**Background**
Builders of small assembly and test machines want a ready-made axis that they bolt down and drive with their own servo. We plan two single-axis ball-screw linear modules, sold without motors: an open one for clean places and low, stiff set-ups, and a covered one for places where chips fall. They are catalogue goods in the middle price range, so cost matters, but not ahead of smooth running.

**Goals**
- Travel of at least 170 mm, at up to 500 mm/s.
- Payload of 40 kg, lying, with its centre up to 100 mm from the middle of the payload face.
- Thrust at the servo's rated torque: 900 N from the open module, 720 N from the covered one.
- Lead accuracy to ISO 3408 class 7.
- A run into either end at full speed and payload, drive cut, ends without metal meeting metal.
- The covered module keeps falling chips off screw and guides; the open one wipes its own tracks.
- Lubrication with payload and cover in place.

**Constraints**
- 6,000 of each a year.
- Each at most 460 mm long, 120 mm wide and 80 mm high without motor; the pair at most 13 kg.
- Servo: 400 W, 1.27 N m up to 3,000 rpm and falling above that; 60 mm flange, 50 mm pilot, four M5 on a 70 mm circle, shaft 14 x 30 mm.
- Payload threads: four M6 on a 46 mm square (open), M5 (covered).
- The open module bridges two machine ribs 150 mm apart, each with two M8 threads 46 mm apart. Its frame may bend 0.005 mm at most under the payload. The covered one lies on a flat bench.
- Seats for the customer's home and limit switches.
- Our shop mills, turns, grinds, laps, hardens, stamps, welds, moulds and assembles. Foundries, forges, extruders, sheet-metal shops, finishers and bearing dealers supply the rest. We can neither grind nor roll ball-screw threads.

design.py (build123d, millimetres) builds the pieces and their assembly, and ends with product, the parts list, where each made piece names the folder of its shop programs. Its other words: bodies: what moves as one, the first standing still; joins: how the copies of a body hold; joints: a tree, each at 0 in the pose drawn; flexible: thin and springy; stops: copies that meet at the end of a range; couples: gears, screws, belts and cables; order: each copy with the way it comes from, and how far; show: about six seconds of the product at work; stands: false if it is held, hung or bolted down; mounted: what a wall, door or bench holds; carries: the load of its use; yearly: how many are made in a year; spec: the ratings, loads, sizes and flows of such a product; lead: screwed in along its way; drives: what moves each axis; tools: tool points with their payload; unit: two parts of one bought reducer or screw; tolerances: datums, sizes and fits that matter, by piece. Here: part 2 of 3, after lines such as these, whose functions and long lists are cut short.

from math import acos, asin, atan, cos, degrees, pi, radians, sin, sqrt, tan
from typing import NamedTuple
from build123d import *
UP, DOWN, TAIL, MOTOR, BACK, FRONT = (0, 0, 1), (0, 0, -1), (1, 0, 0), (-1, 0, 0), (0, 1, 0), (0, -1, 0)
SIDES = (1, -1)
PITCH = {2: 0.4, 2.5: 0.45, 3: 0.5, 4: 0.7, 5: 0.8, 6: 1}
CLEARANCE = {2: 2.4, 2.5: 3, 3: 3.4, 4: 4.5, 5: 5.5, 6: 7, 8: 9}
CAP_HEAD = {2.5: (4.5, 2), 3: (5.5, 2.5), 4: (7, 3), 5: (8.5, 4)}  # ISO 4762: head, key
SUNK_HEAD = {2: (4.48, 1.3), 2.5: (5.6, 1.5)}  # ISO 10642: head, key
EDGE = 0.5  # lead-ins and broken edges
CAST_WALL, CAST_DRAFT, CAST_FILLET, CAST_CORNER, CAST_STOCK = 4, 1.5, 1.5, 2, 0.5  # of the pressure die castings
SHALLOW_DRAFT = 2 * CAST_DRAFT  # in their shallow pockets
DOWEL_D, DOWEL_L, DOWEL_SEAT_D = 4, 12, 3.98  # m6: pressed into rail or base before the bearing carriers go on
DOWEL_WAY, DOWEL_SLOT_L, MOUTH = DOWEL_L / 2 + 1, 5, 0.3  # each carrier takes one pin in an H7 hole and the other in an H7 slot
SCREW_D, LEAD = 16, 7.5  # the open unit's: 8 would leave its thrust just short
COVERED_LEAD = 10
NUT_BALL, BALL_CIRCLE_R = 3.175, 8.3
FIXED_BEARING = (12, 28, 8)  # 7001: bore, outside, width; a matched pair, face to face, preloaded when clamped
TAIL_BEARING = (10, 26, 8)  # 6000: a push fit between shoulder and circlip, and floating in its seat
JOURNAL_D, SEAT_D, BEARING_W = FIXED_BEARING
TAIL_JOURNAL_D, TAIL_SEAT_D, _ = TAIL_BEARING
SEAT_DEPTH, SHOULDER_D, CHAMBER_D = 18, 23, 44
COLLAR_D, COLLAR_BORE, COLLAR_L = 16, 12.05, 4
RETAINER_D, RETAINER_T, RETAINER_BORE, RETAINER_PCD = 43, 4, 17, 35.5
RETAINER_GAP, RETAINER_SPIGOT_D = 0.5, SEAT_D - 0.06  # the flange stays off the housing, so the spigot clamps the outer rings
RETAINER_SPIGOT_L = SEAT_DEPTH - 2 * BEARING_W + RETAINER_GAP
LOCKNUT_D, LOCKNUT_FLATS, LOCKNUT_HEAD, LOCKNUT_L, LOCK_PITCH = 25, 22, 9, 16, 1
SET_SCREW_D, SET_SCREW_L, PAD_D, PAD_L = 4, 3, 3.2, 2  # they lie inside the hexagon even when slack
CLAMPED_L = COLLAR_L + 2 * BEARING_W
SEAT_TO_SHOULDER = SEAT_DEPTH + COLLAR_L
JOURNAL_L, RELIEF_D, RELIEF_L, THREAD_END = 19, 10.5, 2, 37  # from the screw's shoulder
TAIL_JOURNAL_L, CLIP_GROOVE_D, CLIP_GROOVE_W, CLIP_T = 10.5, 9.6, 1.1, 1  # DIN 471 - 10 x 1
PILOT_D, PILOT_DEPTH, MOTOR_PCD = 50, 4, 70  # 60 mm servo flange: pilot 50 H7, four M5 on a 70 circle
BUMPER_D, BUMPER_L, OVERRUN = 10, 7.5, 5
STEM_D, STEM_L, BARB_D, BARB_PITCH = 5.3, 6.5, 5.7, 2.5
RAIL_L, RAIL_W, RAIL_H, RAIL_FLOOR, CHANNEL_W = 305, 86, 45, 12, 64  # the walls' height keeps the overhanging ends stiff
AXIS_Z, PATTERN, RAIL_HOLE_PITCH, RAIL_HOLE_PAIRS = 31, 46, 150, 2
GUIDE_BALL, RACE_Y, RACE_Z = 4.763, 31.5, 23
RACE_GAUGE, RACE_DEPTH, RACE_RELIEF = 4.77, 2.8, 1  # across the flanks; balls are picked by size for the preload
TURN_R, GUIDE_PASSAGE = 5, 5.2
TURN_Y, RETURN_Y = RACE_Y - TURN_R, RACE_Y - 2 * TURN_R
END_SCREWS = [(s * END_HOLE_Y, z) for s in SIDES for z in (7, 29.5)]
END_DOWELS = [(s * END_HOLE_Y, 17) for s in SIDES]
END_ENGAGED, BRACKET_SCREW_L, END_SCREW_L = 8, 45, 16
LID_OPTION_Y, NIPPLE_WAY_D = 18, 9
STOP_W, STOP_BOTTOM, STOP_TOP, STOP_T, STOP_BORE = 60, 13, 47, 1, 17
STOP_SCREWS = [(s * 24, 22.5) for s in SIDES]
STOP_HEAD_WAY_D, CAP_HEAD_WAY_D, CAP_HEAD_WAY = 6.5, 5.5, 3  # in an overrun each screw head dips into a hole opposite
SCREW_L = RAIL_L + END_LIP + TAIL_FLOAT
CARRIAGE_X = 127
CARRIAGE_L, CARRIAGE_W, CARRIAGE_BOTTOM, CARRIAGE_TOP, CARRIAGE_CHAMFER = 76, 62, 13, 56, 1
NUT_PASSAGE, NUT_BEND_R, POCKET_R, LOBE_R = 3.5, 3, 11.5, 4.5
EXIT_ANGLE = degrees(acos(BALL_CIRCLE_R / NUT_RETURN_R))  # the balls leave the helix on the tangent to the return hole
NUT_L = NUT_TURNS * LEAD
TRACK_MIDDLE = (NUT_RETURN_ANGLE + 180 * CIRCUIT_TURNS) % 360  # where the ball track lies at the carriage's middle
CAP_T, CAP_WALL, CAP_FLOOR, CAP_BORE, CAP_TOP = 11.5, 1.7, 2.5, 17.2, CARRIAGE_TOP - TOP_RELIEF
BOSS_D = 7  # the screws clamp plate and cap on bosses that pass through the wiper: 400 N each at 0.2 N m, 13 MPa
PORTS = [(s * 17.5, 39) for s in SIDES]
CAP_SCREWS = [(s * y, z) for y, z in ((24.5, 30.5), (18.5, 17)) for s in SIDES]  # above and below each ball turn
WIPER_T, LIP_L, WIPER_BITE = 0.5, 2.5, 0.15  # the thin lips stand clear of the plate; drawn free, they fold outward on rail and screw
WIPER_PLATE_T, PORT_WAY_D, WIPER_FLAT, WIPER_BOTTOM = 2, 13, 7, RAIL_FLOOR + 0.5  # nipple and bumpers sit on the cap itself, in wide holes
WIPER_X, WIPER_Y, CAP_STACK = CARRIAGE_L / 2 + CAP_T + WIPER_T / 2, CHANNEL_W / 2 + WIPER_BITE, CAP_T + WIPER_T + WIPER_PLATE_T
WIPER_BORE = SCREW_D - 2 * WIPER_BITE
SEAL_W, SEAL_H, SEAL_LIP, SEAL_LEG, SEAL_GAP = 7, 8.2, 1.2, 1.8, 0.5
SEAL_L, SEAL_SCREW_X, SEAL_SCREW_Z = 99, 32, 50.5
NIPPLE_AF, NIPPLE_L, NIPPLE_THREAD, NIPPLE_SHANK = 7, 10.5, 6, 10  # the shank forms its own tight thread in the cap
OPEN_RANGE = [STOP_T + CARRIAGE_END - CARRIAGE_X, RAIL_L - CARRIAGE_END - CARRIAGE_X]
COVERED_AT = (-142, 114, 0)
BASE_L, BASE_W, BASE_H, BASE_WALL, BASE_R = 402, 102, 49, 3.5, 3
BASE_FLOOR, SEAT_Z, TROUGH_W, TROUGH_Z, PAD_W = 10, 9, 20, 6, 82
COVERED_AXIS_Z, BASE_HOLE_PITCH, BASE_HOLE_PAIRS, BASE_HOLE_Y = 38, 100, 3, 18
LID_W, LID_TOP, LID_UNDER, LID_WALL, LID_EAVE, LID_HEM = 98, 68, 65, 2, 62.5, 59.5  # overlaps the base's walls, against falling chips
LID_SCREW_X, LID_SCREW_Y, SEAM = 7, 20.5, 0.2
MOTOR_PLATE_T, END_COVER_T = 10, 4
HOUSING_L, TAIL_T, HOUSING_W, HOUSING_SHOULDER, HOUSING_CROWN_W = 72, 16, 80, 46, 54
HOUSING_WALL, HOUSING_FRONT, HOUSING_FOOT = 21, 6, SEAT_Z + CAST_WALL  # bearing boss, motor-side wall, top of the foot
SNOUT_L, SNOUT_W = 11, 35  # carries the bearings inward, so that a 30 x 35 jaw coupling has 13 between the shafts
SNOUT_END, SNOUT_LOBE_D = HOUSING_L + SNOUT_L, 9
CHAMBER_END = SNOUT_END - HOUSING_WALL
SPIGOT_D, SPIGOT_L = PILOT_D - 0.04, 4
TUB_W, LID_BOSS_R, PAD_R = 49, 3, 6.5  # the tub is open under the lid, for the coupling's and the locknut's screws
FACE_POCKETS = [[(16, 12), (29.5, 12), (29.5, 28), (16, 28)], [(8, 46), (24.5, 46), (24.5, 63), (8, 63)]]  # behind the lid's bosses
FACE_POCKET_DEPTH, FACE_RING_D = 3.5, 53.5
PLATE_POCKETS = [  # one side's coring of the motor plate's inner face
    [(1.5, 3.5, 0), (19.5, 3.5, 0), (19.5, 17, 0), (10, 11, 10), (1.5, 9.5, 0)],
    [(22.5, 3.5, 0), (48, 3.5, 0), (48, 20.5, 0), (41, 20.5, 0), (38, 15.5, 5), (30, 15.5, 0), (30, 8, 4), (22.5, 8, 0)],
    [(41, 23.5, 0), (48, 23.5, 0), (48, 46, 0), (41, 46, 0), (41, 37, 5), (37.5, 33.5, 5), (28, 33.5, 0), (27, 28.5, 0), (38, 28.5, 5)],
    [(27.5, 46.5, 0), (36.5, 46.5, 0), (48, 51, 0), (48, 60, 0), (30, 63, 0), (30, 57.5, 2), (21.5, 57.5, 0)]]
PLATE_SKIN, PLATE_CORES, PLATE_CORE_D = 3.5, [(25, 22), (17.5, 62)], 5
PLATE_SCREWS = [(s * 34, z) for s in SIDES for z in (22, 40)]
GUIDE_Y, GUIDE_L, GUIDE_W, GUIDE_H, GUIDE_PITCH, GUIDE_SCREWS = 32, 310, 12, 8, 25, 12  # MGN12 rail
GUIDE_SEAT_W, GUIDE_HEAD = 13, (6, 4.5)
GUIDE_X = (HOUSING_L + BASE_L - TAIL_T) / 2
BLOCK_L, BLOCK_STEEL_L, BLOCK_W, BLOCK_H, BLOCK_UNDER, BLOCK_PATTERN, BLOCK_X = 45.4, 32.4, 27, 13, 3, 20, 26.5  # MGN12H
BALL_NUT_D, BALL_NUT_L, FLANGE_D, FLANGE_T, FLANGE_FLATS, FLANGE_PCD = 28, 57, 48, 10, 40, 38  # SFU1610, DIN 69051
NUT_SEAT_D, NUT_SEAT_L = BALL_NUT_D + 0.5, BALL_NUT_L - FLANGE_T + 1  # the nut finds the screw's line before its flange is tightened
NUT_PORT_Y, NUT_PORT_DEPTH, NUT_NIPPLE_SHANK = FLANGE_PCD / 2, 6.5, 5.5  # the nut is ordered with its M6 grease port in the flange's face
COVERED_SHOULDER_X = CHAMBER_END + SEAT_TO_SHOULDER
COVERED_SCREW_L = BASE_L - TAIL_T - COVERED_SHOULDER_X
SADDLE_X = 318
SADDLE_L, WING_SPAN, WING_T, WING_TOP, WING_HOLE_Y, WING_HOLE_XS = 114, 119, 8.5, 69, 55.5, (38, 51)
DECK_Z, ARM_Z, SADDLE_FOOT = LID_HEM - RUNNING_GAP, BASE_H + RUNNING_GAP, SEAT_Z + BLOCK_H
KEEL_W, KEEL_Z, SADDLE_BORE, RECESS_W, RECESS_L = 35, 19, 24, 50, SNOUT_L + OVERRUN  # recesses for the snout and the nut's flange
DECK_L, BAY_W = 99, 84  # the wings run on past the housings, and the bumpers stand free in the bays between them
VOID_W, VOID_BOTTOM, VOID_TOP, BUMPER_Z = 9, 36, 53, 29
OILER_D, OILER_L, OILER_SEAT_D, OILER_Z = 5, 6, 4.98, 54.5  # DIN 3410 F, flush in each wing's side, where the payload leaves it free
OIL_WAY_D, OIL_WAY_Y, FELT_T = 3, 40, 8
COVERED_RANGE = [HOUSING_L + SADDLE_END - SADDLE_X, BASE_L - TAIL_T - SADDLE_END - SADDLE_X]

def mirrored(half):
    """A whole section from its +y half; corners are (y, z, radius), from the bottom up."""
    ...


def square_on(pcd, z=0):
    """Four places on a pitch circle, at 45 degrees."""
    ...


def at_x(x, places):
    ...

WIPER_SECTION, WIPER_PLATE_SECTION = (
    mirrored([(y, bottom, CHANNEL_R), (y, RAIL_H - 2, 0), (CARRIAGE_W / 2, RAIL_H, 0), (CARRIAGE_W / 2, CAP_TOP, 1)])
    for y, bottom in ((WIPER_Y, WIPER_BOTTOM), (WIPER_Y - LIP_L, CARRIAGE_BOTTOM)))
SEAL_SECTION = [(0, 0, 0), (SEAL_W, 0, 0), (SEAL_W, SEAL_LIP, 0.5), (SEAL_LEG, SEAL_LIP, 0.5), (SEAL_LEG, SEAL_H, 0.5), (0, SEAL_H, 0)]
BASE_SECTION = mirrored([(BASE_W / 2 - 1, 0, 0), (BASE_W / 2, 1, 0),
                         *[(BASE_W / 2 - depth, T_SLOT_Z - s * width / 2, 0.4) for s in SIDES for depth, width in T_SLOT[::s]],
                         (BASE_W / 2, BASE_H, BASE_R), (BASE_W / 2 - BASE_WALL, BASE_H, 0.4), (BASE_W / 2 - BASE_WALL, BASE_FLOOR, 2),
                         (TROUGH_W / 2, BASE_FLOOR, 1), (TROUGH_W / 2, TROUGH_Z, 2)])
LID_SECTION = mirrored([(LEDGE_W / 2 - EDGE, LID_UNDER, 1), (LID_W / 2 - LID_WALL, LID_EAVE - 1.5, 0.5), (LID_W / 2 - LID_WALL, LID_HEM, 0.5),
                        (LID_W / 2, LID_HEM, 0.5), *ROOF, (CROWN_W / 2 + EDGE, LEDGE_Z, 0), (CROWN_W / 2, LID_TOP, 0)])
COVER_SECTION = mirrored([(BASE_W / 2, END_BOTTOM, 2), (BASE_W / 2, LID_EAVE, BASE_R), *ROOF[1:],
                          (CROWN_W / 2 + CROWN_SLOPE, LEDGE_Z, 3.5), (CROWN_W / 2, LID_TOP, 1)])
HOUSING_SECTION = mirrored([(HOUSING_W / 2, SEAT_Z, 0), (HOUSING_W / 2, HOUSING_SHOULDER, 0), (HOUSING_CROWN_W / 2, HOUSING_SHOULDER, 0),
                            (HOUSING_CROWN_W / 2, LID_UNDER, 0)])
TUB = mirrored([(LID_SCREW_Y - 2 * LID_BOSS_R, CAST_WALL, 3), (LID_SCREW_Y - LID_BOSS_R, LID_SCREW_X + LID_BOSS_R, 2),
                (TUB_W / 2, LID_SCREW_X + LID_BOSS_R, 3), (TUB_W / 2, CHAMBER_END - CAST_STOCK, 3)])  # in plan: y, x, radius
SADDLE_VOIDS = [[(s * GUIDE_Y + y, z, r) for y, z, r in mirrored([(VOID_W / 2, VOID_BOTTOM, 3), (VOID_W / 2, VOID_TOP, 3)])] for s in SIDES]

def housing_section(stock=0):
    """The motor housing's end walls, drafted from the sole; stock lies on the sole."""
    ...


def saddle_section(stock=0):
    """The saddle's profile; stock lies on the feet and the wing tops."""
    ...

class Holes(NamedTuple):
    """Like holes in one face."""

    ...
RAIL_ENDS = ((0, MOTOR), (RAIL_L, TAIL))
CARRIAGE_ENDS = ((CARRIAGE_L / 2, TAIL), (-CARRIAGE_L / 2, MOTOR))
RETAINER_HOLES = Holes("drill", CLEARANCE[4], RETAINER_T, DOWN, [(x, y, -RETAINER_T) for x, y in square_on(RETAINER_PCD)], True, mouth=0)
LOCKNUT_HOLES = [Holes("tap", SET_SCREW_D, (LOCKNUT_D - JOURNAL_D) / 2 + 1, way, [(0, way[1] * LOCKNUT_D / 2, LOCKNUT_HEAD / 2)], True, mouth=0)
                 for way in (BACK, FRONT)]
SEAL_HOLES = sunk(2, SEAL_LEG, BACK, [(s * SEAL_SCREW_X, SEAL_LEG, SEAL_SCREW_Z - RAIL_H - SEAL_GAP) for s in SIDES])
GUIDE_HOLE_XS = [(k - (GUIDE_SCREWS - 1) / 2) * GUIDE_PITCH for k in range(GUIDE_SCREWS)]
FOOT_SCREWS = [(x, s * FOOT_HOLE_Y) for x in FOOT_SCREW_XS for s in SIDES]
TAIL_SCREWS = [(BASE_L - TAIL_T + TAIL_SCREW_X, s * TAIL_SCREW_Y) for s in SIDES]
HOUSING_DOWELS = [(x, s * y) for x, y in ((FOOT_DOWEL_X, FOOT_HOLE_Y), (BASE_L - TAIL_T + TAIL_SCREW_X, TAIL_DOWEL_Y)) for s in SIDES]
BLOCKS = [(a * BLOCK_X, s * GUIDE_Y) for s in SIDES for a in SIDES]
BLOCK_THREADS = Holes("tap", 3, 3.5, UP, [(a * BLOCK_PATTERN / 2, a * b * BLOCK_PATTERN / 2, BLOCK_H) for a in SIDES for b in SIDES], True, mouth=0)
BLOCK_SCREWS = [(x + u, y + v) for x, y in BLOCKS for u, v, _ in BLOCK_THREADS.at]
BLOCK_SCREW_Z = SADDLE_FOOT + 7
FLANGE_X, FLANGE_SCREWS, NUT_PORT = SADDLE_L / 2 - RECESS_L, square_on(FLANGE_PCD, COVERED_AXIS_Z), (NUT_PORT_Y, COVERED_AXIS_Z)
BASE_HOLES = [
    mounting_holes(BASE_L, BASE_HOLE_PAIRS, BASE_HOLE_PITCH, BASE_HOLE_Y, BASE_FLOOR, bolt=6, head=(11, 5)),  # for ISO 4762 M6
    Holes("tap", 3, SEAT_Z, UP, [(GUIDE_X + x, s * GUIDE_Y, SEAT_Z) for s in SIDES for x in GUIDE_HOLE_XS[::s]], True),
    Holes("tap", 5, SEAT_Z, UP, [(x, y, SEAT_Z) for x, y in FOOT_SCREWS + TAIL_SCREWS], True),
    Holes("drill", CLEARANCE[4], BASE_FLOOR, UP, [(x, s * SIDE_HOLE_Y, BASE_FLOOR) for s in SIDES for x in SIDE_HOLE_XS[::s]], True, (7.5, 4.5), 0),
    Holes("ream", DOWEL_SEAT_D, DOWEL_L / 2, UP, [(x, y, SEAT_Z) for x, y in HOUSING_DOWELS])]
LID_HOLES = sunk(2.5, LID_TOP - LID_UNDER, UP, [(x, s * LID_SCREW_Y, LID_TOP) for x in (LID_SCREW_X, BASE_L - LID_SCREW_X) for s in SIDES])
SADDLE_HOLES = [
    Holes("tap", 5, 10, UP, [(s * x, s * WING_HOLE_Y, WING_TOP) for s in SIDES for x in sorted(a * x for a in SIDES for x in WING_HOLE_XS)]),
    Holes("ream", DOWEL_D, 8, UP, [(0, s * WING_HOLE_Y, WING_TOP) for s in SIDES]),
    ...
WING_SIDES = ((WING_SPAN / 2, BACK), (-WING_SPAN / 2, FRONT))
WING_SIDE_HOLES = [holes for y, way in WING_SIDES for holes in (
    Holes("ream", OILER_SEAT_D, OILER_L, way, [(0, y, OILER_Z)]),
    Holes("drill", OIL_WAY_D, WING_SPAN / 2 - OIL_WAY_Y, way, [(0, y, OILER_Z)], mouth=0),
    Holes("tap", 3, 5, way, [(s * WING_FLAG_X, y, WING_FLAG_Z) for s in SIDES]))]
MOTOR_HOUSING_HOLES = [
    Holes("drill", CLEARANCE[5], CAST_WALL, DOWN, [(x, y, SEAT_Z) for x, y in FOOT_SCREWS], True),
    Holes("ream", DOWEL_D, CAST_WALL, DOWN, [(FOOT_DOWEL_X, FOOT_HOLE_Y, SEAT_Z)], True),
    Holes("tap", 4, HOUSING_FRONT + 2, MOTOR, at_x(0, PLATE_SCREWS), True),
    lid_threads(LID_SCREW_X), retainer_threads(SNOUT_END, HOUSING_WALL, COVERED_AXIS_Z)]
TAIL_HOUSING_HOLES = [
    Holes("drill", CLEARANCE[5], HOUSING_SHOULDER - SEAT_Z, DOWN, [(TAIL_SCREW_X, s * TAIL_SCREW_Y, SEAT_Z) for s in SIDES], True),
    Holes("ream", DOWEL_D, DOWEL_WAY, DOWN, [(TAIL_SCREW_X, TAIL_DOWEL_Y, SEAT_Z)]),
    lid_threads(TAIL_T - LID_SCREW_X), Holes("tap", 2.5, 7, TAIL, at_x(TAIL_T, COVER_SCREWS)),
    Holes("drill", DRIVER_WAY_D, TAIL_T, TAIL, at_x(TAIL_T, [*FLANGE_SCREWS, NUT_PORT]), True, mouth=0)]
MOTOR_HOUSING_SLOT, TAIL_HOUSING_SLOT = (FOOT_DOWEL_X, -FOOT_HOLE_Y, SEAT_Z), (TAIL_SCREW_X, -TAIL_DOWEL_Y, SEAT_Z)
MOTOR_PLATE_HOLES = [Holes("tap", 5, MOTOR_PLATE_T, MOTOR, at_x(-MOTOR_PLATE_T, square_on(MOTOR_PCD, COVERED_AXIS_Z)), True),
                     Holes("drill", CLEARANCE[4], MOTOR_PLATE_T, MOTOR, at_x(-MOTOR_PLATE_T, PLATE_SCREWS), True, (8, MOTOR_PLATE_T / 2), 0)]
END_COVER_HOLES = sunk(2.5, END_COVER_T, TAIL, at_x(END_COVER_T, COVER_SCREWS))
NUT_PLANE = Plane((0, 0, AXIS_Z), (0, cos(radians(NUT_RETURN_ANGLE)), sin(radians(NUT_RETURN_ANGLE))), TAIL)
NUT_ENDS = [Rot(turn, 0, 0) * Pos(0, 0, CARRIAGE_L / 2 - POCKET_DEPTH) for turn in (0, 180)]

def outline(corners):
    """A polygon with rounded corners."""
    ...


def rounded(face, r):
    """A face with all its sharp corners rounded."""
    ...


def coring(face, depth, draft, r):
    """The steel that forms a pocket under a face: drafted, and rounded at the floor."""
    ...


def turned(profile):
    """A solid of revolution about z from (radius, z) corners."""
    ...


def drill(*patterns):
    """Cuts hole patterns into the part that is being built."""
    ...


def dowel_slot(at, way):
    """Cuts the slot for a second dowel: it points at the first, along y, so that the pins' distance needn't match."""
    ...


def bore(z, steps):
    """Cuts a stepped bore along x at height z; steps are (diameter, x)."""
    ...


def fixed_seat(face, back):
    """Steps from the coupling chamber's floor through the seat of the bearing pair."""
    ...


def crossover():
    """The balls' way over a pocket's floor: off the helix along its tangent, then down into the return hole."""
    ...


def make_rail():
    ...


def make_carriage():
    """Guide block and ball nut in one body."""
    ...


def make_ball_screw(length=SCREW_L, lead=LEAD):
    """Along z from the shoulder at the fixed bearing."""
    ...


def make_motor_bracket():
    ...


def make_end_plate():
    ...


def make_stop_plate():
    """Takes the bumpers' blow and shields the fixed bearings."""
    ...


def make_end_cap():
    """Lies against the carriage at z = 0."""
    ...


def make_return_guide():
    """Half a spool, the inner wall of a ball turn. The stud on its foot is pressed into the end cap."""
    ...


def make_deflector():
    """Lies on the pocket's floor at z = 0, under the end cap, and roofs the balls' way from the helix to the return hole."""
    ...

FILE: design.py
def wiper_face(section, screw_way, fixing_d, head_ways=STOP_SCREWS):
    """An outline with the holes that wiper and plate share."""
    with BuildSketch() as sketch:
        add(outline(section))
        for d, places in ((screw_way, [(0, AXIS_Z)]), (fixing_d, CAP_SCREWS), (STOP_HEAD_WAY_D, head_ways), (PORT_WAY_D, PORTS)):
            for place in places:
                with Locations(place):
                    Circle(d / 2, mode=Mode.SUBTRACT)
    return sketch.sketch


def make_wiper(x=-WIPER_X, head_ways=STOP_SCREWS):
    """Thin lips sweep the channel's walls, both raceways and the screw, and pass over the bolt heads in the floor."""
    with BuildPart() as part:
        with BuildSketch():
            add(wiper_face(WIPER_SECTION, WIPER_BORE, BOSS_D, head_ways))
            with Locations(*[(s * RACE_Y, RACE_Z) for s in SIDES]):
                Circle(RACE_GAUGE / 2 + WIPER_BITE)
            # A flat sweeps the ball track and lets spent grease out
            with Locations(Location((0, AXIS_Z, 0), TRACK_MIDDLE + 360 * x / LEAD) * Pos(WIPER_FLAT, 0)):
                Rectangle(LIP_L, SCREW_D / 2, align=(Align.MIN, Align.CENTER))
        extrude(amount=WIPER_T / 2, both=True)
    return part.part


def make_tail_wiper():
    """Its flat lies where the ball track leaves the carriage at the tail end."""
    return make_wiper(WIPER_X, head_ways=[])


def make_wiper_plate():
    with BuildPart() as part:
        with BuildSketch():
            add(wiper_face(WIPER_PLATE_SECTION, WIPER_BORE + 2 * LIP_L, CLEARANCE[2.5]))
        extrude(amount=WIPER_PLATE_T)
    return part.part


def make_top_seal():
    """A gap seal: it roofs the slot between carriage and rail without touching."""
    with BuildPart() as part:
        extrude(Plane.YZ * outline(SEAL_SECTION), SEAL_L / 2, both=True)
        drill(SEAL_HOLES)
    return part.part


# Pieces that both units share

def make_bumper():
    """Two barbs on its stem are squeezed in the hole."""
    barb = turned([(0, 0), (BARB_D / 2 - 1, 0), (BARB_D / 2, 1), (BARB_D / 2, 2), (0, 2)])
    with BuildPart() as part:
        Cylinder(BUMPER_D / 2, BUMPER_L, align=(Align.CENTER, Align.CENTER, Align.MIN))
        fillet(part.edges().group_by(Axis.Z)[-1], 1)
        Cylinder(STEM_D / 2, STEM_L - 1, align=(Align.CENTER, Align.CENTER, Align.MAX))
        with Locations((0, 0, -STEM_L), (0, 0, BARB_PITCH - STEM_L)):
            add(barb)
    return part.part


def make_bearing_retainer():
    with BuildPart() as part:
        Cylinder(RETAINER_D / 2, RETAINER_T, align=(Align.CENTER, Align.CENTER, Align.MAX))
        Cylinder(RETAINER_SPIGOT_D / 2, RETAINER_SPIGOT_L, align=(Align.CENTER, Align.CENTER, Align.MIN))
        chamfer(part.edges().group_by(Axis.Z)[-1] + part.edges().group_by(Axis.Z)[0], EDGE)
        with Locations((0, 0, RETAINER_SPIGOT_L)):
            CounterBoreHole(RETAINER_BORE / 2, SHOULDER_D / 2, RETAINER_SPIGOT_L)
        drill(RETAINER_HOLES)
    return part.part


def make_collar():
    with BuildPart() as part:
        Cylinder(COLLAR_D / 2, COLLAR_L, align=(Align.CENTER, Align.CENTER, Align.MIN))
        Hole(COLLAR_BORE / 2)
        chamfer(part.edges().filter_by(GeomType.CIRCLE).group_by(SortBy.RADIUS)[0], EDGE)
    return part.part


def make_locknut():
    """Its nose bears on the inner rings through the retainer; a deep socket reaches it through the motor's pilot bore."""
    with BuildPart() as part:
        Cylinder(LOCKNUT_D / 2, LOCKNUT_HEAD, align=(Align.CENTER, Align.CENTER, Align.MIN))
        chamfer(part.edges().filter_by(GeomType.CIRCLE), EDGE)
        with BuildSketch():
            RegularPolygon(LOCKNUT_FLATS / 2, 6, major_radius=False, rotation=30)
        extrude(amount=LOCKNUT_HEAD, mode=Mode.INTERSECT)
        Cylinder(COLLAR_D / 2, LOCKNUT_L, align=(Align.CENTER, Align.CENTER, Align.MIN))
        Hole(JOURNAL_D / 2)  # M12 x 1
        drill(*LOCKNUT_HOLES)
    return part.part


def make_lock_pad():
    """Keeps a set screw's tip off the fine thread."""
    with BuildPart() as part:
        Cylinder(PAD_D / 2, PAD_L, align=(Align.CENTER, Align.CENTER, Align.MIN))
    return part.part


# Pieces of the covered unit

def make_base():
    with BuildPart() as part:
        extrude(Plane.YZ * outline(BASE_SECTION), BASE_L)
        with BuildSketch(Plane.XY.offset(SEAT_Z)):  # seats of rails and housings; each rail lies against its seat's inner edge
            with Locations(*[(BASE_L / 2, s * (GUIDE_Y + (GUIDE_SEAT_W - GUIDE_W) / 2)) for s in SIDES]):
                Rectangle(BASE_L, GUIDE_SEAT_W)
            for x, length in ((0, HOUSING_L), (BASE_L, TAIL_T)):
                with Locations((x, 0)):
                    RectangleRounded(2 * (length + PAD_R), PAD_W, PAD_R)
        extrude(amount=BASE_FLOOR - SEAT_Z, mode=Mode.SUBTRACT)
        drill(*BASE_HOLES)
    return part.part


def make_lid():
    with BuildPart() as part:
        extrude(Plane.YZ.offset(SEAM) * outline(LID_SECTION), BASE_L - 2 * SEAM)
        drill(LID_HOLES)
    return part.part


def make_saddle():
    with BuildPart() as part:
        with BuildSketch(Plane.YZ):
            add(outline(saddle_section()))
            add([outline(void) for void in SADDLE_VOIDS], mode=Mode.SUBTRACT)
            with Locations((0, COVERED_AXIS_Z)):
                Circle(SADDLE_BORE / 2, mode=Mode.SUBTRACT)
        extrude(amount=SADDLE_L / 2, both=True)
        for way in (TAIL, MOTOR):
            for floor, width in ((DECK_L / 2, BAY_W), (FLANGE_X, RECESS_W)):
                with BuildSketch(Plane((way[0] * floor, 0, COVERED_AXIS_Z), BACK, way)):
                    Rectangle(width, WING_TOP)
                extrude(amount=RECESS_L, mode=Mode.SUBTRACT)
        bore(COVERED_AXIS_Z, [(NUT_SEAT_D, FLANGE_X - NUT_SEAT_L), (NUT_SEAT_D, FLANGE_X - EDGE), (NUT_SEAT_D + 2 * EDGE, FLANGE_X)])
        drill(*SADDLE_HOLES, *WING_SIDE_HOLES)
    return part.part


def make_oil_felt():
    """Nipped between the two blocks of a rail: it stores the oil that comes down through the saddle, and lays it on both raceways"""
    with BuildPart() as part:
        with BuildSketch():
            with Locations((0, BLOCK_UNDER)):
                RectangleRounded(BLOCK_W - 2 * EDGE, BLOCK_H - BLOCK_UNDER, EDGE, align=(Align.CENTER, Align.MIN))
            add(guide_section(), mode=Mode.SUBTRACT)
        extrude(amount=FELT_T / 2, both=True)
    return part.part


def snout():
    """The bearing boss: a ring with a lobe for each of the retainer's screws."""
    with BuildPart() as part:
        with BuildSketch(Plane((SNOUT_END, 0, COVERED_AXIS_Z), BACK, TAIL)) as ring:
            Circle(SNOUT_W / 2)
            with Locations(*square_on(RETAINER_PCD)):
                Circle(SNOUT_LOBE_D / 2)
        extrude(rounded(ring.sketch.face(), CAST_CORNER), CAST_WALL - HOUSING_WALL, taper=-CAST_DRAFT)
    return part.part


def motor_housing_casting(stock=0):
    """An open tub on a flat foot, between the wall for the motor plate and the ears that the bumpers meet; stock lies on sole and motor face."""
    depth, root, boss = LID_UNDER - HOUSING_FOOT, CHAMBER_END + CAST_WALL, snout()
    with BuildSketch(Plane((0, 0, LID_UNDER), FRONT, UP)) as plan:
        add(outline(TUB))
        with Locations(*[(s * HOUSING_CROWN_W, (HOUSING_FRONT + HOUSING_L - CAST_WALL) / 2) for s in SIDES]):
            RectangleRounded(HOUSING_CROWN_W, HOUSING_L - HOUSING_FRONT - CAST_WALL, 2 * CAST_FILLET)
    with BuildSketch(Plane((HOUSING_L, 0, LID_UNDER), BACK, TAIL)) as bay:
        RectangleRounded(TUB_W - 2 * EDGE, 2 * depth, CAST_CORNER)
    with BuildPart() as part:
        extrude(Plane.YZ.offset(-stock) * outline(housing_section(stock)), HOUSING_L + stock)
        for face in plan.sketch.faces():
            add(coring(face, depth, CAST_DRAFT, CAST_FILLET), mode=Mode.SUBTRACT)
        add(coring(bay.sketch.face(), HOUSING_L - root, SHALLOW_DRAFT, CAST_FILLET), mode=Mode.SUBTRACT)
        add(boss)
        fillet(part.faces().filter_by(lambda face: abs(face.center().X - root) < 0.01).face().inner_wires().edges(), CAST_FILLET)
    return part.part


def motor_face_cores():
    """They thin the corners behind the lid's bosses."""
    with BuildSketch(Plane((-CAST_STOCK, 0, 0), FRONT, MOTOR)) as pockets:
        for corners in FACE_POCKETS:
            Polygon(*corners, align=None)
        with Locations((0, COVERED_AXIS_Z)):
            Circle(FACE_RING_D / 2, mode=Mode.SUBTRACT)
    with BuildPart() as part:
        add([coring(rounded(face, CAST_CORNER), CAST_STOCK + FACE_POCKET_DEPTH, SHALLOW_DRAFT, CAST_FILLET) for face in pockets.sketch.faces()])
        mirror(about=Plane.XZ)
    return part.part


def make_motor_housing():
    with BuildPart() as part:
        add(motor_housing_casting())
        add(motor_face_cores(), mode=Mode.SUBTRACT)
        with BuildSketch(Plane((0, 0, COVERED_AXIS_Z), BACK, TAIL)):
            Circle(SPIGOT_D / 2)
        extrude(amount=-SPIGOT_L)
        chamfer(part.edges().group_by(Axis.X)[0], EDGE)
        bore(COVERED_AXIS_Z, [(CHAMBER_D, -SPIGOT_L), *fixed_seat(CHAMBER_END, SNOUT_END)])
        drill(*MOTOR_HOUSING_HOLES)
        dowel_slot(MOTOR_HOUSING_SLOT, DOWN)
    return part.part


def make_tail_housing():
    with BuildPart() as part:
        extrude(Plane.YZ * outline(HOUSING_SECTION), TAIL_T)
        bore(COVERED_AXIS_Z, [(TAIL_SEAT_D, 0), (TAIL_SEAT_D, TAIL_T - EDGE), (TAIL_SEAT_D + 2 * EDGE, TAIL_T)])
        drill(*TAIL_HOUSING_HOLES)
        dowel_slot(TAIL_HOUSING_SLOT, DOWN)
    return part.part


def motor_plate_casting(stock=0):
    """The outline of base and lid, drafted from the inner face; stock lies on both faces."""
    with BuildPart() as part:
        extrude(Plane.YZ.offset(stock) * outline(COVER_SECTION), -MOTOR_PLATE_T - 2 * stock, taper=CAST_DRAFT)
    return part.part


def motor_plate_cores():
    """They leave a flat skin toward the motor, with rim, ring, bosses and ribs behind it"""
    pockets = [rounded(outline(corners).face(), CAST_CORNER) for corners in PLATE_POCKETS]
    with BuildSketch(Plane.YZ.offset(CAST_STOCK)) as sketch:
        add(pockets)
        with Locations(*PLATE_CORES):
            Circle(PLATE_CORE_D / 2)
    with BuildPart() as part:
        add([coring(face, CAST_STOCK + MOTOR_PLATE_T - PLATE_SKIN, SHALLOW_DRAFT, CAST_FILLET) for face in sketch.sketch.faces()])
        mirror(about=Plane.XZ)
    return part.part


def make_motor_plate():
    """Its one bore centres both the motor's pilot and the housing's spigot."""
    with BuildPart() as part:
        add(motor_plate_casting())
        chamfer(part.faces().filter_by(Axis.X).edges(), EDGE)
        add(motor_plate_cores(), mode=Mode.SUBTRACT)
        bore(COVERED_AXIS_Z, [(PILOT_D + 2 * EDGE, -MOTOR_PLATE_T), (PILOT_D, EDGE - MOTOR_PLATE_T), (PILOT_D, -EDGE), (PILOT_D + 2 * EDGE, 0)])
        drill(*MOTOR_PLATE_HOLES)
    return part.part


def end_cover_blank():
    with BuildSketch() as sketch:
        add(outline(COVER_SECTION))
        with Locations(NUT_PORT):  # the grease gun reaches the nut's nipple with the saddle at this end
            Circle(NIPPLE_WAY_D / 2, mode=Mode.SUBTRACT)
    return sketch.sketch


def make_end_cover():
    with BuildPart() as part:
        extrude(Plane.YZ * end_cover_blank(), END_COVER_T)
        drill(END_COVER_HOLES)
    return part.part


# Bought parts

def socket(key, top, depth):
    with BuildSketch(Plane.XY.offset(top)) as sketch:
        RegularPolygon(key / 2, 6, major_radius=False)
    extrude(sketch.sketch, -depth, mode=Mode.SUBTRACT)


def make_cap_screw(d, length):
    head, key = CAP_HEAD[d]
    with BuildPart() as part:
        Cylinder(head / 2, d, align=(Align.CENTER, Align.CENTER, Align.MIN))
        Cylinder(d / 2, length, align=(Align.CENTER, Align.CENTER, Align.MAX))
        chamfer(part.edges().group_by(Axis.Z)[-1] + part.edges().group_by(Axis.Z)[0], d / 10)
        socket(key, d, 0.55 * d)
    return part.part


def make_sunk_screw(d, length):
    head, key = SUNK_HEAD[d]
    with BuildPart() as part:
        add(turned([(0, -length), (0.4 * d, -length), (d / 2, d / 10 - length), (d / 2, (d - head) / 2), (head / 2, 0), (0, 0)]))
        socket(key, 0, 0.44 * d)
    return part.part


def make_set_screw():
    with BuildPart() as part:
        Cylinder(SET_SCREW_D / 2, SET_SCREW_L, align=(Align.CENTER, Align.CENTER, Align.MAX))
        chamfer(part.edges().group_by(Axis.Z)[0], EDGE)
        socket(SET_SCREW_D / 2, 0, 1.5)
    return part.part


def make_dowel():
    with BuildPart() as part:
        Cylinder(DOWEL_D / 2, DOWEL_L, align=(Align.CENTER, Align.CENTER, Align.MIN))
        chamfer(part.edges().filter_by(GeomType.CIRCLE), DOWEL_D / 10)
    return part.part


def make_ball(d):
    with BuildPart() as part:
        Sphere(d / 2)
    return part.part


def make_inner_ring(d, outside, width):
    with BuildPart() as part:
        Cylinder(d / 2 + 0.16 * (outside - d), width, align=(Align.CENTER, Align.CENTER, Align.MIN))
        Hole(d / 2)
    return part.part


def make_outer_ring(d, outside, width):
    """With its balls and the seals, which lie below the faces."""
    lip, ring, below = d / 2 + 0.17 * (outside - d), outside / 2 - 0.15 * (outside - d), 0.3
    with BuildPart() as part:
        add(turned([(lip, below), (ring, below), (ring, 0), (outside / 2, 0), (outside / 2, width), (ring, width),
                    (ring, width - below), (lip, width - below)]))
    return part.part


def make_circlip():
    """DIN 471 - 10 x 1."""
    lugs = [(s * 2.1, 6.3) for s in SIDES]
    with BuildPart() as part:
        with BuildSketch():
            with Locations((0, -0.4)):
                Circle(6.2)
            with Locations(*lugs):
                Circle(1.6)
                Circle(0.75, mode=Mode.SUBTRACT)
            Circle(CLIP_GROOVE_D / 2, mode=Mode.SUBTRACT)
            Rectangle(1.2, CLIP_GROOVE_D, align=(Align.CENTER, Align.MIN), mode=Mode.SUBTRACT)
        extrude(amount=CLIP_T)
    return part.part


def make_grease_nipple(shank=NIPPLE_SHANK):
    with BuildPart() as part:
        with BuildSketch():
            RegularPolygon(NIPPLE_AF / 2, 6, major_radius=False, rotation=30)
        extrude(amount=NIPPLE_L)
        add(turned([(0, 0), (5, 0), (5, NIPPLE_L - 3), (2, NIPPLE_L), (0, NIPPLE_L - 1.5)]), mode=Mode.INTERSECT)
        Cylinder(NIPPLE_THREAD / 2, shank, align=(Align.CENTER, Align.CENTER, Align.MAX))
        Hole(0.8)
    return part.part


def make_oiler():
    """Its sprung ball shuts the mouth."""
    with BuildPart() as part:
        Cylinder(OILER_D / 2, OILER_L, align=(Align.CENTER, Align.CENTER, Align.MAX))
        chamfer(part.edges().filter_by(GeomType.CIRCLE), MOUTH)
        Hole(OIL_WAY_D / 3)
        with Locations((0, 0, -OIL_WAY_D / 2)):
            Sphere(OIL_WAY_D / 2)
    return part.part


def guide_section(play=0):
    side, top = GUIDE_W / 2 + play, GUIDE_H + play
    return outline(mirrored([(side, 0, 0), (side, 4.5, 0), (side - 1, 5.5, 0), (side, 6.5, 0), (side, top, 0)]))

def make_profile_rail():
    with BuildPart() as part:
        extrude(Plane.YZ * guide_section(), GUIDE_L / 2, both=True)
        drill(Holes("drill", 3.5, GUIDE_H, UP, [(x, 0, GUIDE_H) for x in GUIDE_HOLE_XS], True, GUIDE_HEAD, 0))
    return part.part


def make_guide_block():
    with BuildPart() as part:
        with Locations((0, 0, BLOCK_UNDER)):
            Box(BLOCK_STEEL_L, BLOCK_W, BLOCK_H - BLOCK_UNDER, align=(Align.CENTER, Align.CENTER, Align.MIN))
            Box(BLOCK_L, BLOCK_W - EDGE, BLOCK_H - BLOCK_UNDER - EDGE, align=(Align.CENTER, Align.CENTER, Align.MIN))
        extrude(Plane.YZ * guide_section(0.03), BLOCK_L / 2, both=True, mode=Mode.SUBTRACT)
        drill(BLOCK_THREADS)
    return part.part


def make_ball_nut():
    """The flange bears at z = 0; the body is 28 g6."""
    with BuildPart() as part:
        with BuildSketch():
            Circle(FLANGE_D / 2)
            Rectangle(FLANGE_D + 1, FLANGE_FLATS, mode=Mode.INTERSECT)
            with Locations(*square_on(FLANGE_PCD), (FLANGE_PCD / 2, 0)):
                Circle(CLEARANCE[5] / 2, mode=Mode.SUBTRACT)
        extrude(amount=-FLANGE_T)
        Cylinder(BALL_NUT_D / 2 - 0.01, BALL_NUT_L - FLANGE_T, align=(Align.CENTER, Align.CENTER, Align.MIN))
        chamfer(part.edges().group_by(Axis.Z)[-1], EDGE)
        Hole(SCREW_D / 2 + 0.05)
        drill(Holes("tap", NIPPLE_THREAD, NUT_PORT_DEPTH, DOWN, [(-NUT_PORT_Y, 0, -FLANGE_T)], True, mouth=0))
    return part.part


# Places

def facing(at, way):
    """A place whose z points along way, with y upward where it can be."""
    return Plane(at, TAIL if way[2] else Vector(UP).cross(Vector(way)), way).location


def ball_train(track, ball, bend_r):
    """As many balls as a closed track takes, evenly spaced; each as (number of its edge plus its share of that, centre)."""
    length = sum(edge.length for edge in track)
    count = int(length / (2 * bend_r * asin(ball / 2 / bend_r)))
    train, run = [], length / count / 2
    for number, edge in enumerate(track):
        while run < edge.length:
            train.append((number + run / edge.length, edge @ (run / edge.length)))
            run += length / count
        run -= edge.length
    return train


def nut_track():
    """Helix, crossover at the tail end, return hole, crossover at the motor end."""
    helix = Location((0, 0, -NUT_L / 2), EXIT_ANGLE) * Edge.make_helix(LEAD, NUT_L, BALL_CIRCLE_R)
    out, back = ([end * edge for edge in crossover()] for end in NUT_ENDS)
    return [helix, *out, Edge.make_line(out[1] @ 1, back[1] @ 1), back[1].reversed(), back[0].reversed()]


def guide_track(side):
    """Loaded row, turn, return hole, turn."""
    x, row, hole = CARRIAGE_L / 2, side * RACE_Y, side * RETURN_Y
    a, b, c, d = (-x, row, RACE_Z), (x, row, RACE_Z), (x, hole, RACE_Z), (-x, hole, RACE_Z)
    return [Edge.make_line(a, b), Edge.make_tangent_arc(b, TAIL, c), Edge.make_line(c, d), Edge.make_tangent_arc(d, MOTOR, a)]


NUT_BALLS = ball_train(nut_track(), NUT_BALL, NUT_BEND_R)
GUIDE_BALLS = [ball_train(guide_track(s), GUIDE_BALL, TURN_R) for s in SIDES]
CARRIAGE = Pos(CARRIAGE_X, 0, 0)
NUT = CARRIAGE * NUT_PLANE.location
HALF_TURNS = [CARRIAGE, CARRIAGE * Rot(0, 0, 180)]
CAPS = [CARRIAGE * facing((x, 0, 0), way) for x, way in CARRIAGE_ENDS]
GREASE_PORTS = [cap * Pos(*port, CAP_T) for cap in CAPS for port in PORTS]
COVERED = Pos(*COVERED_AT)
SADDLE = COVERED * Pos(SADDLE_X, 0, 0)
SHOULDERS = [facing((0, 0, AXIS_Z), TAIL), COVERED * facing((COVERED_SHOULDER_X, 0, COVERED_AXIS_Z), TAIL)]
TAILS = [shoulder * Pos(0, 0, length) for shoulder, length in zip(SHOULDERS, (SCREW_L, COVERED_SCREW_L))]
PAIRS = [shoulder * Pos(0, 0, -COLLAR_L - k * BEARING_W) for shoulder in SHOULDERS for k in (1, 2)]
RETAINERS = [shoulder * Pos(0, 0, -SEAT_TO_SHOULDER - RETAINER_GAP) for shoulder in SHOULDERS]
LOCKNUTS = [shoulder * Pos(0, 0, -CLAMPED_L - LOCKNUT_L) for shoulder in SHOULDERS]
PADS = [nut * facing((0, way[1] * JOURNAL_D / 2, LOCKNUT_HEAD / 2), way) for nut in LOCKNUTS for way in (BACK, FRONT)]

if __name__ == "__main__":
    guide_ball, nut_ball, bumper, dowel, collar = make_ball(GUIDE_BALL), make_ball(NUT_BALL), make_bumper(), make_dowel(), make_collar()
    end_cap, return_guide, deflector = make_end_cap(), make_return_guide(), make_deflector()
    wiper_plate, top_seal = make_wiper_plate(), make_top_seal()
    retainer, locknut, lock_pad, set_screw, circlip = make_bearing_retainer(), make_locknut(), make_lock_pad(), make_set_screw(), make_circlip()
    fixed_inner, fixed_outer = make_inner_ring(*FIXED_BEARING), make_outer_ring(*FIXED_BEARING)
    tail_inner, tail_outer = make_inner_ring(*TAIL_BEARING), make_outer_ring(*TAIL_BEARING)
    profile_rail, guide_block, oil_felt, oiler = make_profile_rail(), make_guide_block(), make_oil_felt(), make_oiler()
    m2_5x20, m3x6, m3x10, m4x12 = make_cap_screw(2.5, 20), make_cap_screw(3, 6), make_cap_screw(3, 10), make_cap_screw(4, 12)
    m5x12, m5x16, m5x20, m5x45 = (make_cap_screw(5, length) for length in (12, END_SCREW_L, 20, BRACKET_SCREW_L))
    sunk_m2x6, sunk_m2_5x10 = make_sunk_screw(2, 6), make_sunk_screw(2.5, 10)
    assembly = Compound(children=[
        Location() * make_rail(),  # Rail-1
        Location() * make_motor_bracket(),  # Motor bracket-1
        Pos(RAIL_L, 0, 0) * make_end_plate(),  # End plate-1
        facing((0, 0, 0), TAIL) * make_stop_plate(),  # Stop plate-1
        SHOULDERS[0] * make_ball_screw(),  # Ball screw-1
        CARRIAGE * make_carriage(),  # Carriage-1
        *[NUT * Pos(at) * nut_ball for _, at in NUT_BALLS],  # Nut ball
        *[CARRIAGE * Pos(at) * guide_ball for train in GUIDE_BALLS for _, at in train],  # Guide ball
        *[NUT * end * deflector for end in NUT_ENDS],  # Deflector
        *[cap * end_cap for cap in CAPS],  # End cap
        *[cap * Pos(s * TURN_Y, RACE_Z) * return_guide for cap in CAPS for s in SIDES],  # Return guide
        CARRIAGE * facing((WIPER_X, 0, 0), TAIL) * make_tail_wiper(),  # Tail wiper-1
        CARRIAGE * facing((-WIPER_X, 0, 0), TAIL) * make_wiper(),  # Wiper-1
        *[cap * Pos(0, 0, CAP_T + WIPER_T) * wiper_plate for cap in CAPS],  # Wiper plate
        *[cap * Pos(*at, CAP_STACK) * m2_5x20 for cap in CAPS for at in CAP_SCREWS],  # End cap screw
        *[side * Pos(0, CARRIAGE_W / 2, RAIL_H + SEAL_GAP) * top_seal for side in HALF_TURNS],  # Top seal
        *[side * Pos(0, CARRIAGE_W / 2, RAIL_H + SEAL_GAP) * facing(at, BACK) * sunk_m2x6 for side in HALF_TURNS for at in SEAL_HOLES.at],  # Top seal screw
        GREASE_PORTS[0] * make_grease_nipple(),  # Grease nipple-1
        *[port * bumper for port in GREASE_PORTS[1:]],  # Bumper
        *[facing(at, MOTOR) * m5x45 for at in at_x(END_ENGAGED - BRACKET_SCREW_L, END_SCREWS)],  # Bracket screw
        *[facing(at, TAIL) * m5x16 for at in at_x(RAIL_L + END_SCREW_L - END_ENGAGED, END_SCREWS)],  # End plate screw
        *[facing(at, TAIL) * m3x6 for at in at_x(STOP_T, STOP_SCREWS)],  # Stop plate screw
        *[facing(at, TAIL) * dowel for x, _ in RAIL_ENDS for at in at_x(x - DOWEL_L / 2, END_DOWELS)],  # Dowel

        COVERED * make_base(),  # Base-1
        COVERED * make_lid(),  # Lid-1
        COVERED * make_motor_housing(),  # Motor housing-1
        COVERED * make_motor_plate(),  # Motor plate-1
        COVERED * Pos(BASE_L - TAIL_T, 0, 0) * make_tail_housing(),  # Tail housing-1
        COVERED * Pos(BASE_L, 0, 0) * make_end_cover(),  # End cover-1
        SADDLE * make_saddle(),  # Saddle-1
        SHOULDERS[1] * make_ball_screw(COVERED_SCREW_L, COVERED_LEAD),  # Rolled ball screw-1
        SADDLE * facing((FLANGE_X, 0, COVERED_AXIS_Z), MOTOR) * make_ball_nut(),  # Ball nut-1
        SADDLE * facing((FLANGE_X + FLANGE_T, *NUT_PORT), TAIL) * make_grease_nipple(NUT_NIPPLE_SHANK),  # Nut nipple-1
        *[COVERED * Pos(GUIDE_X, s * GUIDE_Y, SEAT_Z) * profile_rail for s in SIDES],  # Profile rail
        *[SADDLE * Pos(x, y, SEAT_Z) * guide_block for x, y in BLOCKS],  # Guide block
        *[SADDLE * facing((0, s * GUIDE_Y, SEAT_Z), TAIL) * oil_felt for s in SIDES],  # Oil felt
        *[SADDLE * facing((0, y, OILER_Z), way) * oiler for y, way in WING_SIDES],  # Oiler
        *[SADDLE * facing((way[0] * DECK_L / 2, s * GUIDE_Y, BUMPER_Z), way) * bumper for way in (TAIL, MOTOR) for s in SIDES],  # Bumper
        *[COVERED * Pos(GUIDE_X + x, s * GUIDE_Y, SEAT_Z + GUIDE_H - GUIDE_HEAD[1]) * m3x10 for s in SIDES for x in GUIDE_HOLE_XS],  # Rail screw
        *[SADDLE * Pos(x, y, BLOCK_SCREW_Z) * m3x10 for x, y in BLOCK_SCREWS],  # Saddle screw
        *[SADDLE * facing(at, TAIL) * m5x20 for at in at_x(FLANGE_X + FLANGE_T, FLANGE_SCREWS)],  # Flange screw
        *[COVERED * Pos(x, y, HOUSING_FOOT) * m5x12 for x, y in FOOT_SCREWS],  # Foot screw
        *[COVERED * Pos(x, y, HOUSING_SHOULDER) * m5x45 for x, y in TAIL_SCREWS],  # Housing screw
        *[COVERED * Pos(x, y, SEAT_Z - DOWEL_L / 2) * dowel for x, y in HOUSING_DOWELS],  # Dowel
        *[COVERED * facing(at, MOTOR) * m4x12 for at in at_x(-MOTOR_PLATE_T / 2, PLATE_SCREWS)],  # Motor plate screw
        *[COVERED * Pos(BASE_L, 0, 0) * facing(at, TAIL) * sunk_m2_5x10 for at in END_COVER_HOLES.at],  # End cover screw
        *[COVERED * Pos(at) * sunk_m2_5x10 for at in LID_HOLES.at],  # Lid screw

        *[place * fixed_inner for place in PAIRS],  # Fixed bearing inner ring
        *[place * fixed_outer for place in PAIRS],  # Fixed bearing outer ring
        *[shoulder * Pos(0, 0, -COLLAR_L) * collar for shoulder in SHOULDERS],  # Collar
        *[place * retainer for place in RETAINERS],  # Bearing retainer
        *[place * facing(at, DOWN) * m4x12 for place in RETAINERS for at in RETAINER_HOLES.at],  # Retainer screw
        *[place * locknut for place in LOCKNUTS],  # Locknut
        *[place * lock_pad for place in PADS],  # Lock pad
        *[place * Pos(0, 0, PAD_L + SET_SCREW_L) * set_screw for place in PADS],  # Set screw
        *[place * tail_inner for place in TAILS],  # Tail bearing inner ring
        *[place * tail_outer for place in TAILS],  # Tail bearing outer ring
        *[place * Pos(0, 0, BEARING_W) * circlip for place in TAILS],  # Circlip
    ])


def copies(piece, last, first=1):
    return [f"{piece}-{k}" for k in range(first, last + 1)]


def put(names, way=None, travel=30):
    names = [names] if isinstance(names, str) else names
    return {"put": names, "from": way, "travel": travel} if way else {"put": names}


def rings(bearing, k):
    return [f"{bearing} bearing inner ring-{k}", f"{bearing} bearing outer ring-{k}"]


def ball_steps(piece, first, track, train, way_out):
    """Balls are fed in grease into the open, loaded row of a closed circuit, and push those before them on round it."""
    shares = {True: [1], False: [k / 6 for k in range(1, 7)]}
    stations = [(number + share, edge @ share) for number, edge in enumerate(track) for share in shares[edge.geom_type == GeomType.LINE]]
    hidden, row = [], []
    for k, (station, at) in enumerate(train, first):
        points = [at, *(point for further, point in stations if further > station >= 1)]
        path = [b - a for a, b in zip(points, points[1:])] + way_out(points[-1])
        (row if station < 1 else hidden).append({"put": [f"{piece}-{k}"], "path": path})
    return hidden + row


def nut_ball_steps():
    """Through the bore, ahead of a dummy sleeve."""
    track, train = [NUT_PLANE.location * edge for edge in nut_track()], [(station, NUT_PLANE.from_local_coords(at)) for station, at in NUT_BALLS]
    return ball_steps("Nut ball", 1, track, train, lambda at: [(0, -at.Y, AXIS_Z - at.Z), (CARRIAGE_L + CAP_STACK, 0, 0)])


def guide_ball_steps(k):
    """From the side, through a hole in the loading rail."""
    side, train = SIDES[k], GUIDE_BALLS[k]
    return ball_steps("Guide ball", 1 + k * len(train), guide_track(side), train, lambda at: [(0, side * CARRIAGE_W / 2, 0)])


def cap_steps(k, way, wiper):
    guides = put(copies("Return guide", 2 * k, 2 * k - 1), [-v for v in way])
    return [put(f"Deflector-{k}", way), {"group": f"cap {k}", "steps": [put(f"End cap-{k}"), guides]}, put(f"@cap {k}", way),
            put(wiper, way), put(f"Wiper plate-{k}", way), put(copies("End cap screw", 4 * k, 4 * k - 3), way)]


def bearing_steps(k):
    return [put(rings("Fixed", 2 * k - 1), MOTOR, 100), put(rings("Fixed", 2 * k), MOTOR, 100), put(f"Bearing retainer-{k}", MOTOR, 100),
            put(copies("Retainer screw", 4 * k, 4 * k - 3), MOTOR, 100)]


def locknut_steps(k):
    """A key in the screw's tail takes the torque. The set screws go in slack, and are tightened through the window once the nut is home."""
    pads = [put(f"{piece}-{n}", way, 15) for n, way in ((2 * k - 1, UP), (2 * k, DOWN)) for piece in ("Lock pad", "Set screw")]
    return [{"group": f"locknut {k}", "steps": [put(f"Locknut-{k}"), *pads]}, put(f"@locknut {k}", MOTOR, 90)]


def spindle(k):
    """What turns with a screw."""
    pairs = [name for piece in ("Fixed bearing inner ring", "Lock pad", "Set screw") for name in copies(piece, 2 * k, 2 * k - 1)]
    return [*pairs, f"Collar-{k}", f"Locknut-{k}", f"Tail bearing inner ring-{k}", f"Circlip-{k}"]


def made(folder, material, finish, **more):
    return {"folder": folder, "material": material, "finish": finish, **more}


def toleranced(datums, *features):
    return {"general": "ISO 2768-mK", "datums": datums, "features": list(features)}


def fit(at, size, position=None, ra=0.8):
    """A round face: its ISO 286 class, and the zone for its axis."""
    return {"at": at, "size": size, "ra": ra} | ({"position": position} if position else {})


def flat(at, place):
    return {"at": at, "place": place}


def flanks(x, outward):
    """Both ground raceways of rail or carriage, each gauged over a ball."""
    reach = RACE_GAUGE / sqrt(8)
    return [fit((x, s * (RACE_Y + outward * reach), RACE_Z + reach), "JS7", 0.01, 0.2) for s in SIDES]


def dowel_fits(slot, way):
    """A bearing carrier's hole and slot, half way down."""
    x, y, z = Vector(slot) - Vector(way) * DOWEL_WAY / 2
    side = Vector(way).cross(Vector(BACK)) * DOWEL_D / 2
    return [fit(Vector(x, -y, z) + side, "H7", 0.02), *(flat(Vector(x, y, z) + side * s, 0.015) for s in SIDES)]


LOCK_THREAD = {"male": True, "d": JOURNAL_D, "pitch": LOCK_PITCH, "from": [0, 0, -THREAD_END], "to": [0, 0, -JOURNAL_L - RELIEF_L]}
ANGULAR_BEARING, SCREW_SET, GUIDE_SET = "angular contact ball bearing 7001 AC 2RS, 12x28x8", "ball screw SFU1610 C7, ends machined", "linear guide MGN12H"
BLACK, SILVER = "#1c1c1f paint", "aluminium"
PAYLOAD_KG, SPEED = 40, 500  # mm/s: 4000 rpm of the open screw, 3000 of the covered one
THRUSTS = {"Carriage-1": 958, "Saddle-1": 720}  # N, with the buyer's 400 W servo of 1.27 N m
TURNS, COVERED_TURNS = -360 / LEAD, -360 / COVERED_LEAD  # degrees of a right-handed screw to a millimetre of travel

product = {
    "name": "Single-axis ball-screw linear modules, open and covered",
    "yearly": 6000,
    "pieces": {
        "Rail": made("rail", "steel C45", "blackened steel"),
        "Carriage": made("carriage", "case-hardening steel 16MnCr5", "steel"),
        "Ball screw": made("ball_screw", "bearing steel 100Cr6", "steel", threads=[LOCK_THREAD]),
        "Motor bracket": made("motor_bracket", "aluminium A356", BLACK),
        "End plate": made("end_plate", "aluminium 6061-T6", "black anodised"),
        "Stop plate": made("stop_plate", "steel DC01", "blackened steel"),
        "End cap": made("end_cap", "acetal (POM)", "black plastic"),
        "Return guide": made("return_guide", "acetal (POM)", "black plastic"),
        "Deflector": made("deflector", "acetal (POM)", "white plastic"),
        "Wiper": made("wiper", "rubber NBR", "black rubber"),
        "Tail wiper": made("tail_wiper", "rubber NBR", "black rubber"),
        "Wiper plate": made("wiper_plate", "steel DC01", "blackened steel"),
        "Top seal": made("top_seal", "acetal (POM)", "black plastic"),
        "Bumper": made("bumper", "TPU", "black rubber"),
        "Bearing retainer": made("bearing_retainer", "steel C45", "blackened steel"),
        "Collar": made("collar", "steel C45", "blackened steel"),
        "Locknut": made("locknut", "steel C45", "blackened steel", threads=[{**LOCK_THREAD, "male": False, "from": [0, 0, 0], "to": [0, 0, LOCKNUT_L]}]),
        "Lock pad": made("lock_pad", "brass C360", "brass"),
        "Base": made("base", "aluminium 6063-T6", SILVER),
        "Lid": made("lid", "aluminium 6063-T6", SILVER),
        "Saddle": made("saddle", "aluminium 6063-T6", SILVER),
        "Motor housing": made("motor_housing", "aluminium A380", BLACK),
        "Tail housing": made("tail_housing", "aluminium 6061-T6", "black anodised"),
        "Motor plate": made("motor_plate", "aluminium A380", "#d2d4d6 paint"),
        "End cover": made("end_cover", "aluminium 5052-H32", SILVER),
        "Oil felt": made("oil_felt", "felt", "grey felt"),
        "Nut ball": {"bought": f"BALL {NUT_BALL}"},
        "Guide ball": {"bought": f"BALL {GUIDE_BALL}"},
        "Fixed bearing inner ring": {"bought": ANGULAR_BEARING, "finish": "steel", "material": "bearing steel 100Cr6", "grams": 6},
        "Fixed bearing outer ring": {"bought": ANGULAR_BEARING, "finish": "steel", "material": "bearing steel 100Cr6", "grams": 15},
        "Tail bearing inner ring": {"bought": "BEARING 6000"},
        "Tail bearing outer ring": {"bought": "BEARING 6000"},
        "Circlip": {"bought": "circlip DIN 471 10x1", "finish": "blackened steel", "material": "spring steel", "grams": 0.4, "flexible": True},
        "Grease nipple": {"bought": "flush grease nipple, 7 AF, long self-forming shank M6x1", "finish": "nickel", "material": "steel", "grams": 4,
                          "threads": [{"male": True, "d": NIPPLE_THREAD, "pitch": -1, "from": [0, 0, 0], "to": [0, 0, -NIPPLE_SHANK]}]},
        "Rolled ball screw": {"bought": SCREW_SET, "finish": "steel", "material": "steel", "grams": 490, "threads": [LOCK_THREAD]},
        "Ball nut": {"bought": SCREW_SET, "finish": "steel", "material": "steel", "grams": 250,
                     "threads": [{"male": False, "d": NIPPLE_THREAD, "pitch": 1, "from": [-NUT_PORT_Y, 0, -FLANGE_T],
                                  "to": [-NUT_PORT_Y, 0, NUT_PORT_DEPTH - FLANGE_T]}]},
        "Nut nipple": {"bought": "flush grease nipple DIN 3405, 7 AF, M6x1", "finish": "nickel", "material": "steel", "grams": 3,
                       "threads": [{"male": True, "d": NIPPLE_THREAD, "pitch": 1, "from": [0, 0, 0], "to": [0, 0, -NUT_NIPPLE_SHANK]}]},
        "Oiler": {"bought": "press-in oiler DIN 3410 F, 5x6", "finish": "brass", "material": "brass", "grams": 0.7},
        "Profile rail": {"bought": GUIDE_SET, "finish": "steel", "material": "steel", "grams": 200},
        "Guide block": {"bought": GUIDE_SET, "finish": "steel", "material": "steel", "grams": 54,
                        "threads": [{"male": False, "d": 3, "pitch": PITCH[3], "from": [x, y, z], "to": [x, y, z - BLOCK_THREADS.depth]}
                                    for x, y, z in BLOCK_THREADS.at]},
        "Dowel": {"bought": "ISO2338 4x12"},
        # The set screws, and all screws that ride on carriage or saddle, go in with medium thread lock.
        "Set screw": {"bought": "ISO4026 M4x3", "finish": "zinc steel"},
        "End cap screw": {"bought": "ISO4762 M2.5x20", "finish": "zinc steel"},
        "Top seal screw": {"bought": "ISO10642 M2x6"},
        "Stop plate screw": {"bought": "ISO4762 M3x6"},
        "Bracket screw": {"bought": "ISO4762 M5x45"},
        "End plate screw": {"bought": "ISO4762 M5x16"},
        "Retainer screw": {"bought": "ISO4762 M4x12"},
        "Rail screw": {"bought": "ISO4762 M3x10"},
        "Saddle screw": {"bought": "ISO4762 M3x10"},
        "Flange screw": {"bought": "ISO4762 M5x20"},
        "Foot screw": {"bought": "ISO4762 M5x12"},
        "Housing screw": {"bought": "ISO4762 M5x45"},
        "Motor plate screw": {"bought": "ISO4762 M4x12"},
        "End cover screw": {"bought": "ISO10642 M2.5x10", "finish": "steel"},
        "Lid screw": {"bought": "ISO10642 M2.5x10", "finish": "steel"},
    },
    "bodies": {
        "frame": ["Rail-1", "Base-1"],  # two separate units, which only the buyer's bench joins
        "carriage": ["Carriage-1", "Grease nipple-1", *copies("Nut ball", len(NUT_BALLS)), *copies("Guide ball", sum(map(len, GUIDE_BALLS))),
                     *copies("Deflector", 2), *copies("End cap", 2), *copies("Return guide", 4), "Wiper-1", "Tail wiper-1", *copies("Wiper plate", 2),
                     *copies("End cap screw", 8), *copies("Top seal", 2), *copies("Top seal screw", 4), *copies("Bumper", 3)],
        "open spindle": ["Ball screw-1", *spindle(1)],
        "saddle": ["Saddle-1", "Ball nut-1", *copies("Guide block", 4), *copies("Saddle screw", 16), *copies("Flange screw", 4), *copies("Bumper", 7, 4),
                   "Nut nipple-1", *copies("Oiler", 2), *copies("Oil felt", 2)],
        "covered spindle": ["Rolled ball screw-1", *spindle(2)],
    },
    "joins": [
        ["Bumper-1", "End cap-1", "press"], *[[name, "End cap-2", "press"] for name in copies("Bumper", 3, 2)],
        *[[name, "Saddle-1", "press"] for name in (*copies("Bumper", 7, 4), *copies("Oiler", 2))],
        *[[name, f"End cap-{k}", "press"] for k in (1, 2) for name in copies("Return guide", 2 * k, 2 * k - 1)],
        *[[name, "Rail-1", "press"] for name in copies("Dowel", 4)], *[[name, "Base-1", "press"] for name in copies("Dowel", 8, 5)],
        ["Circlip-1", "Ball screw-1", "snap"], ["Circlip-2", "Rolled ball screw-1", "snap"],
    ],
    "joints": [
        {"name": "open slide", "type": "slide", "on": "frame", "moves": "carriage", "at": [CARRIAGE_X, 0, RACE_Z], "axis": TAIL, "range": OPEN_RANGE},
        {"name": "open screw", "type": "hinge", "on": "frame", "moves": "open spindle", "at": PAIRS[0].position, "axis": TAIL},
        {"name": "covered slide", "type": "slide", "on": "frame", "moves": "saddle", "at": (SADDLE * Pos(0, 0, SADDLE_FOOT)).position, "axis": TAIL,
         "range": COVERED_RANGE},
        {"name": "covered screw", "type": "hinge", "on": "frame", "moves": "covered spindle", "at": PAIRS[2].position, "axis": TAIL},
    ],
    "couples": [
        {"follows": "open slide", "drive": "open screw", "ratio": 1 / TURNS, "between": ["Nut ball-38", "Ball screw-1"]},
        {"follows": "covered slide", "drive": "covered screw", "ratio": 1 / COVERED_TURNS, "between": ["Ball nut-1", "Rolled ball screw-1"], "unit": True},
    ],
    "stops": [
        {"joint": "open slide", "at": OPEN_RANGE[0], "between": ["Bumper-2", "Stop plate-1"]},
        {"joint": "open slide", "at": OPEN_RANGE[1], "between": ["Bumper-1", "End plate-1"]},
        {"joint": "covered slide", "at": COVERED_RANGE[0], "between": ["Bumper-6", "Motor housing-1"]},
        {"joint": "covered slide", "at": COVERED_RANGE[1], "between": ["Bumper-4", "Tail housing-1"]},
    ],
    # Both axes are sold bare: motor, coupling, switches, cables and drive are the buyer's.
    "drives": [],
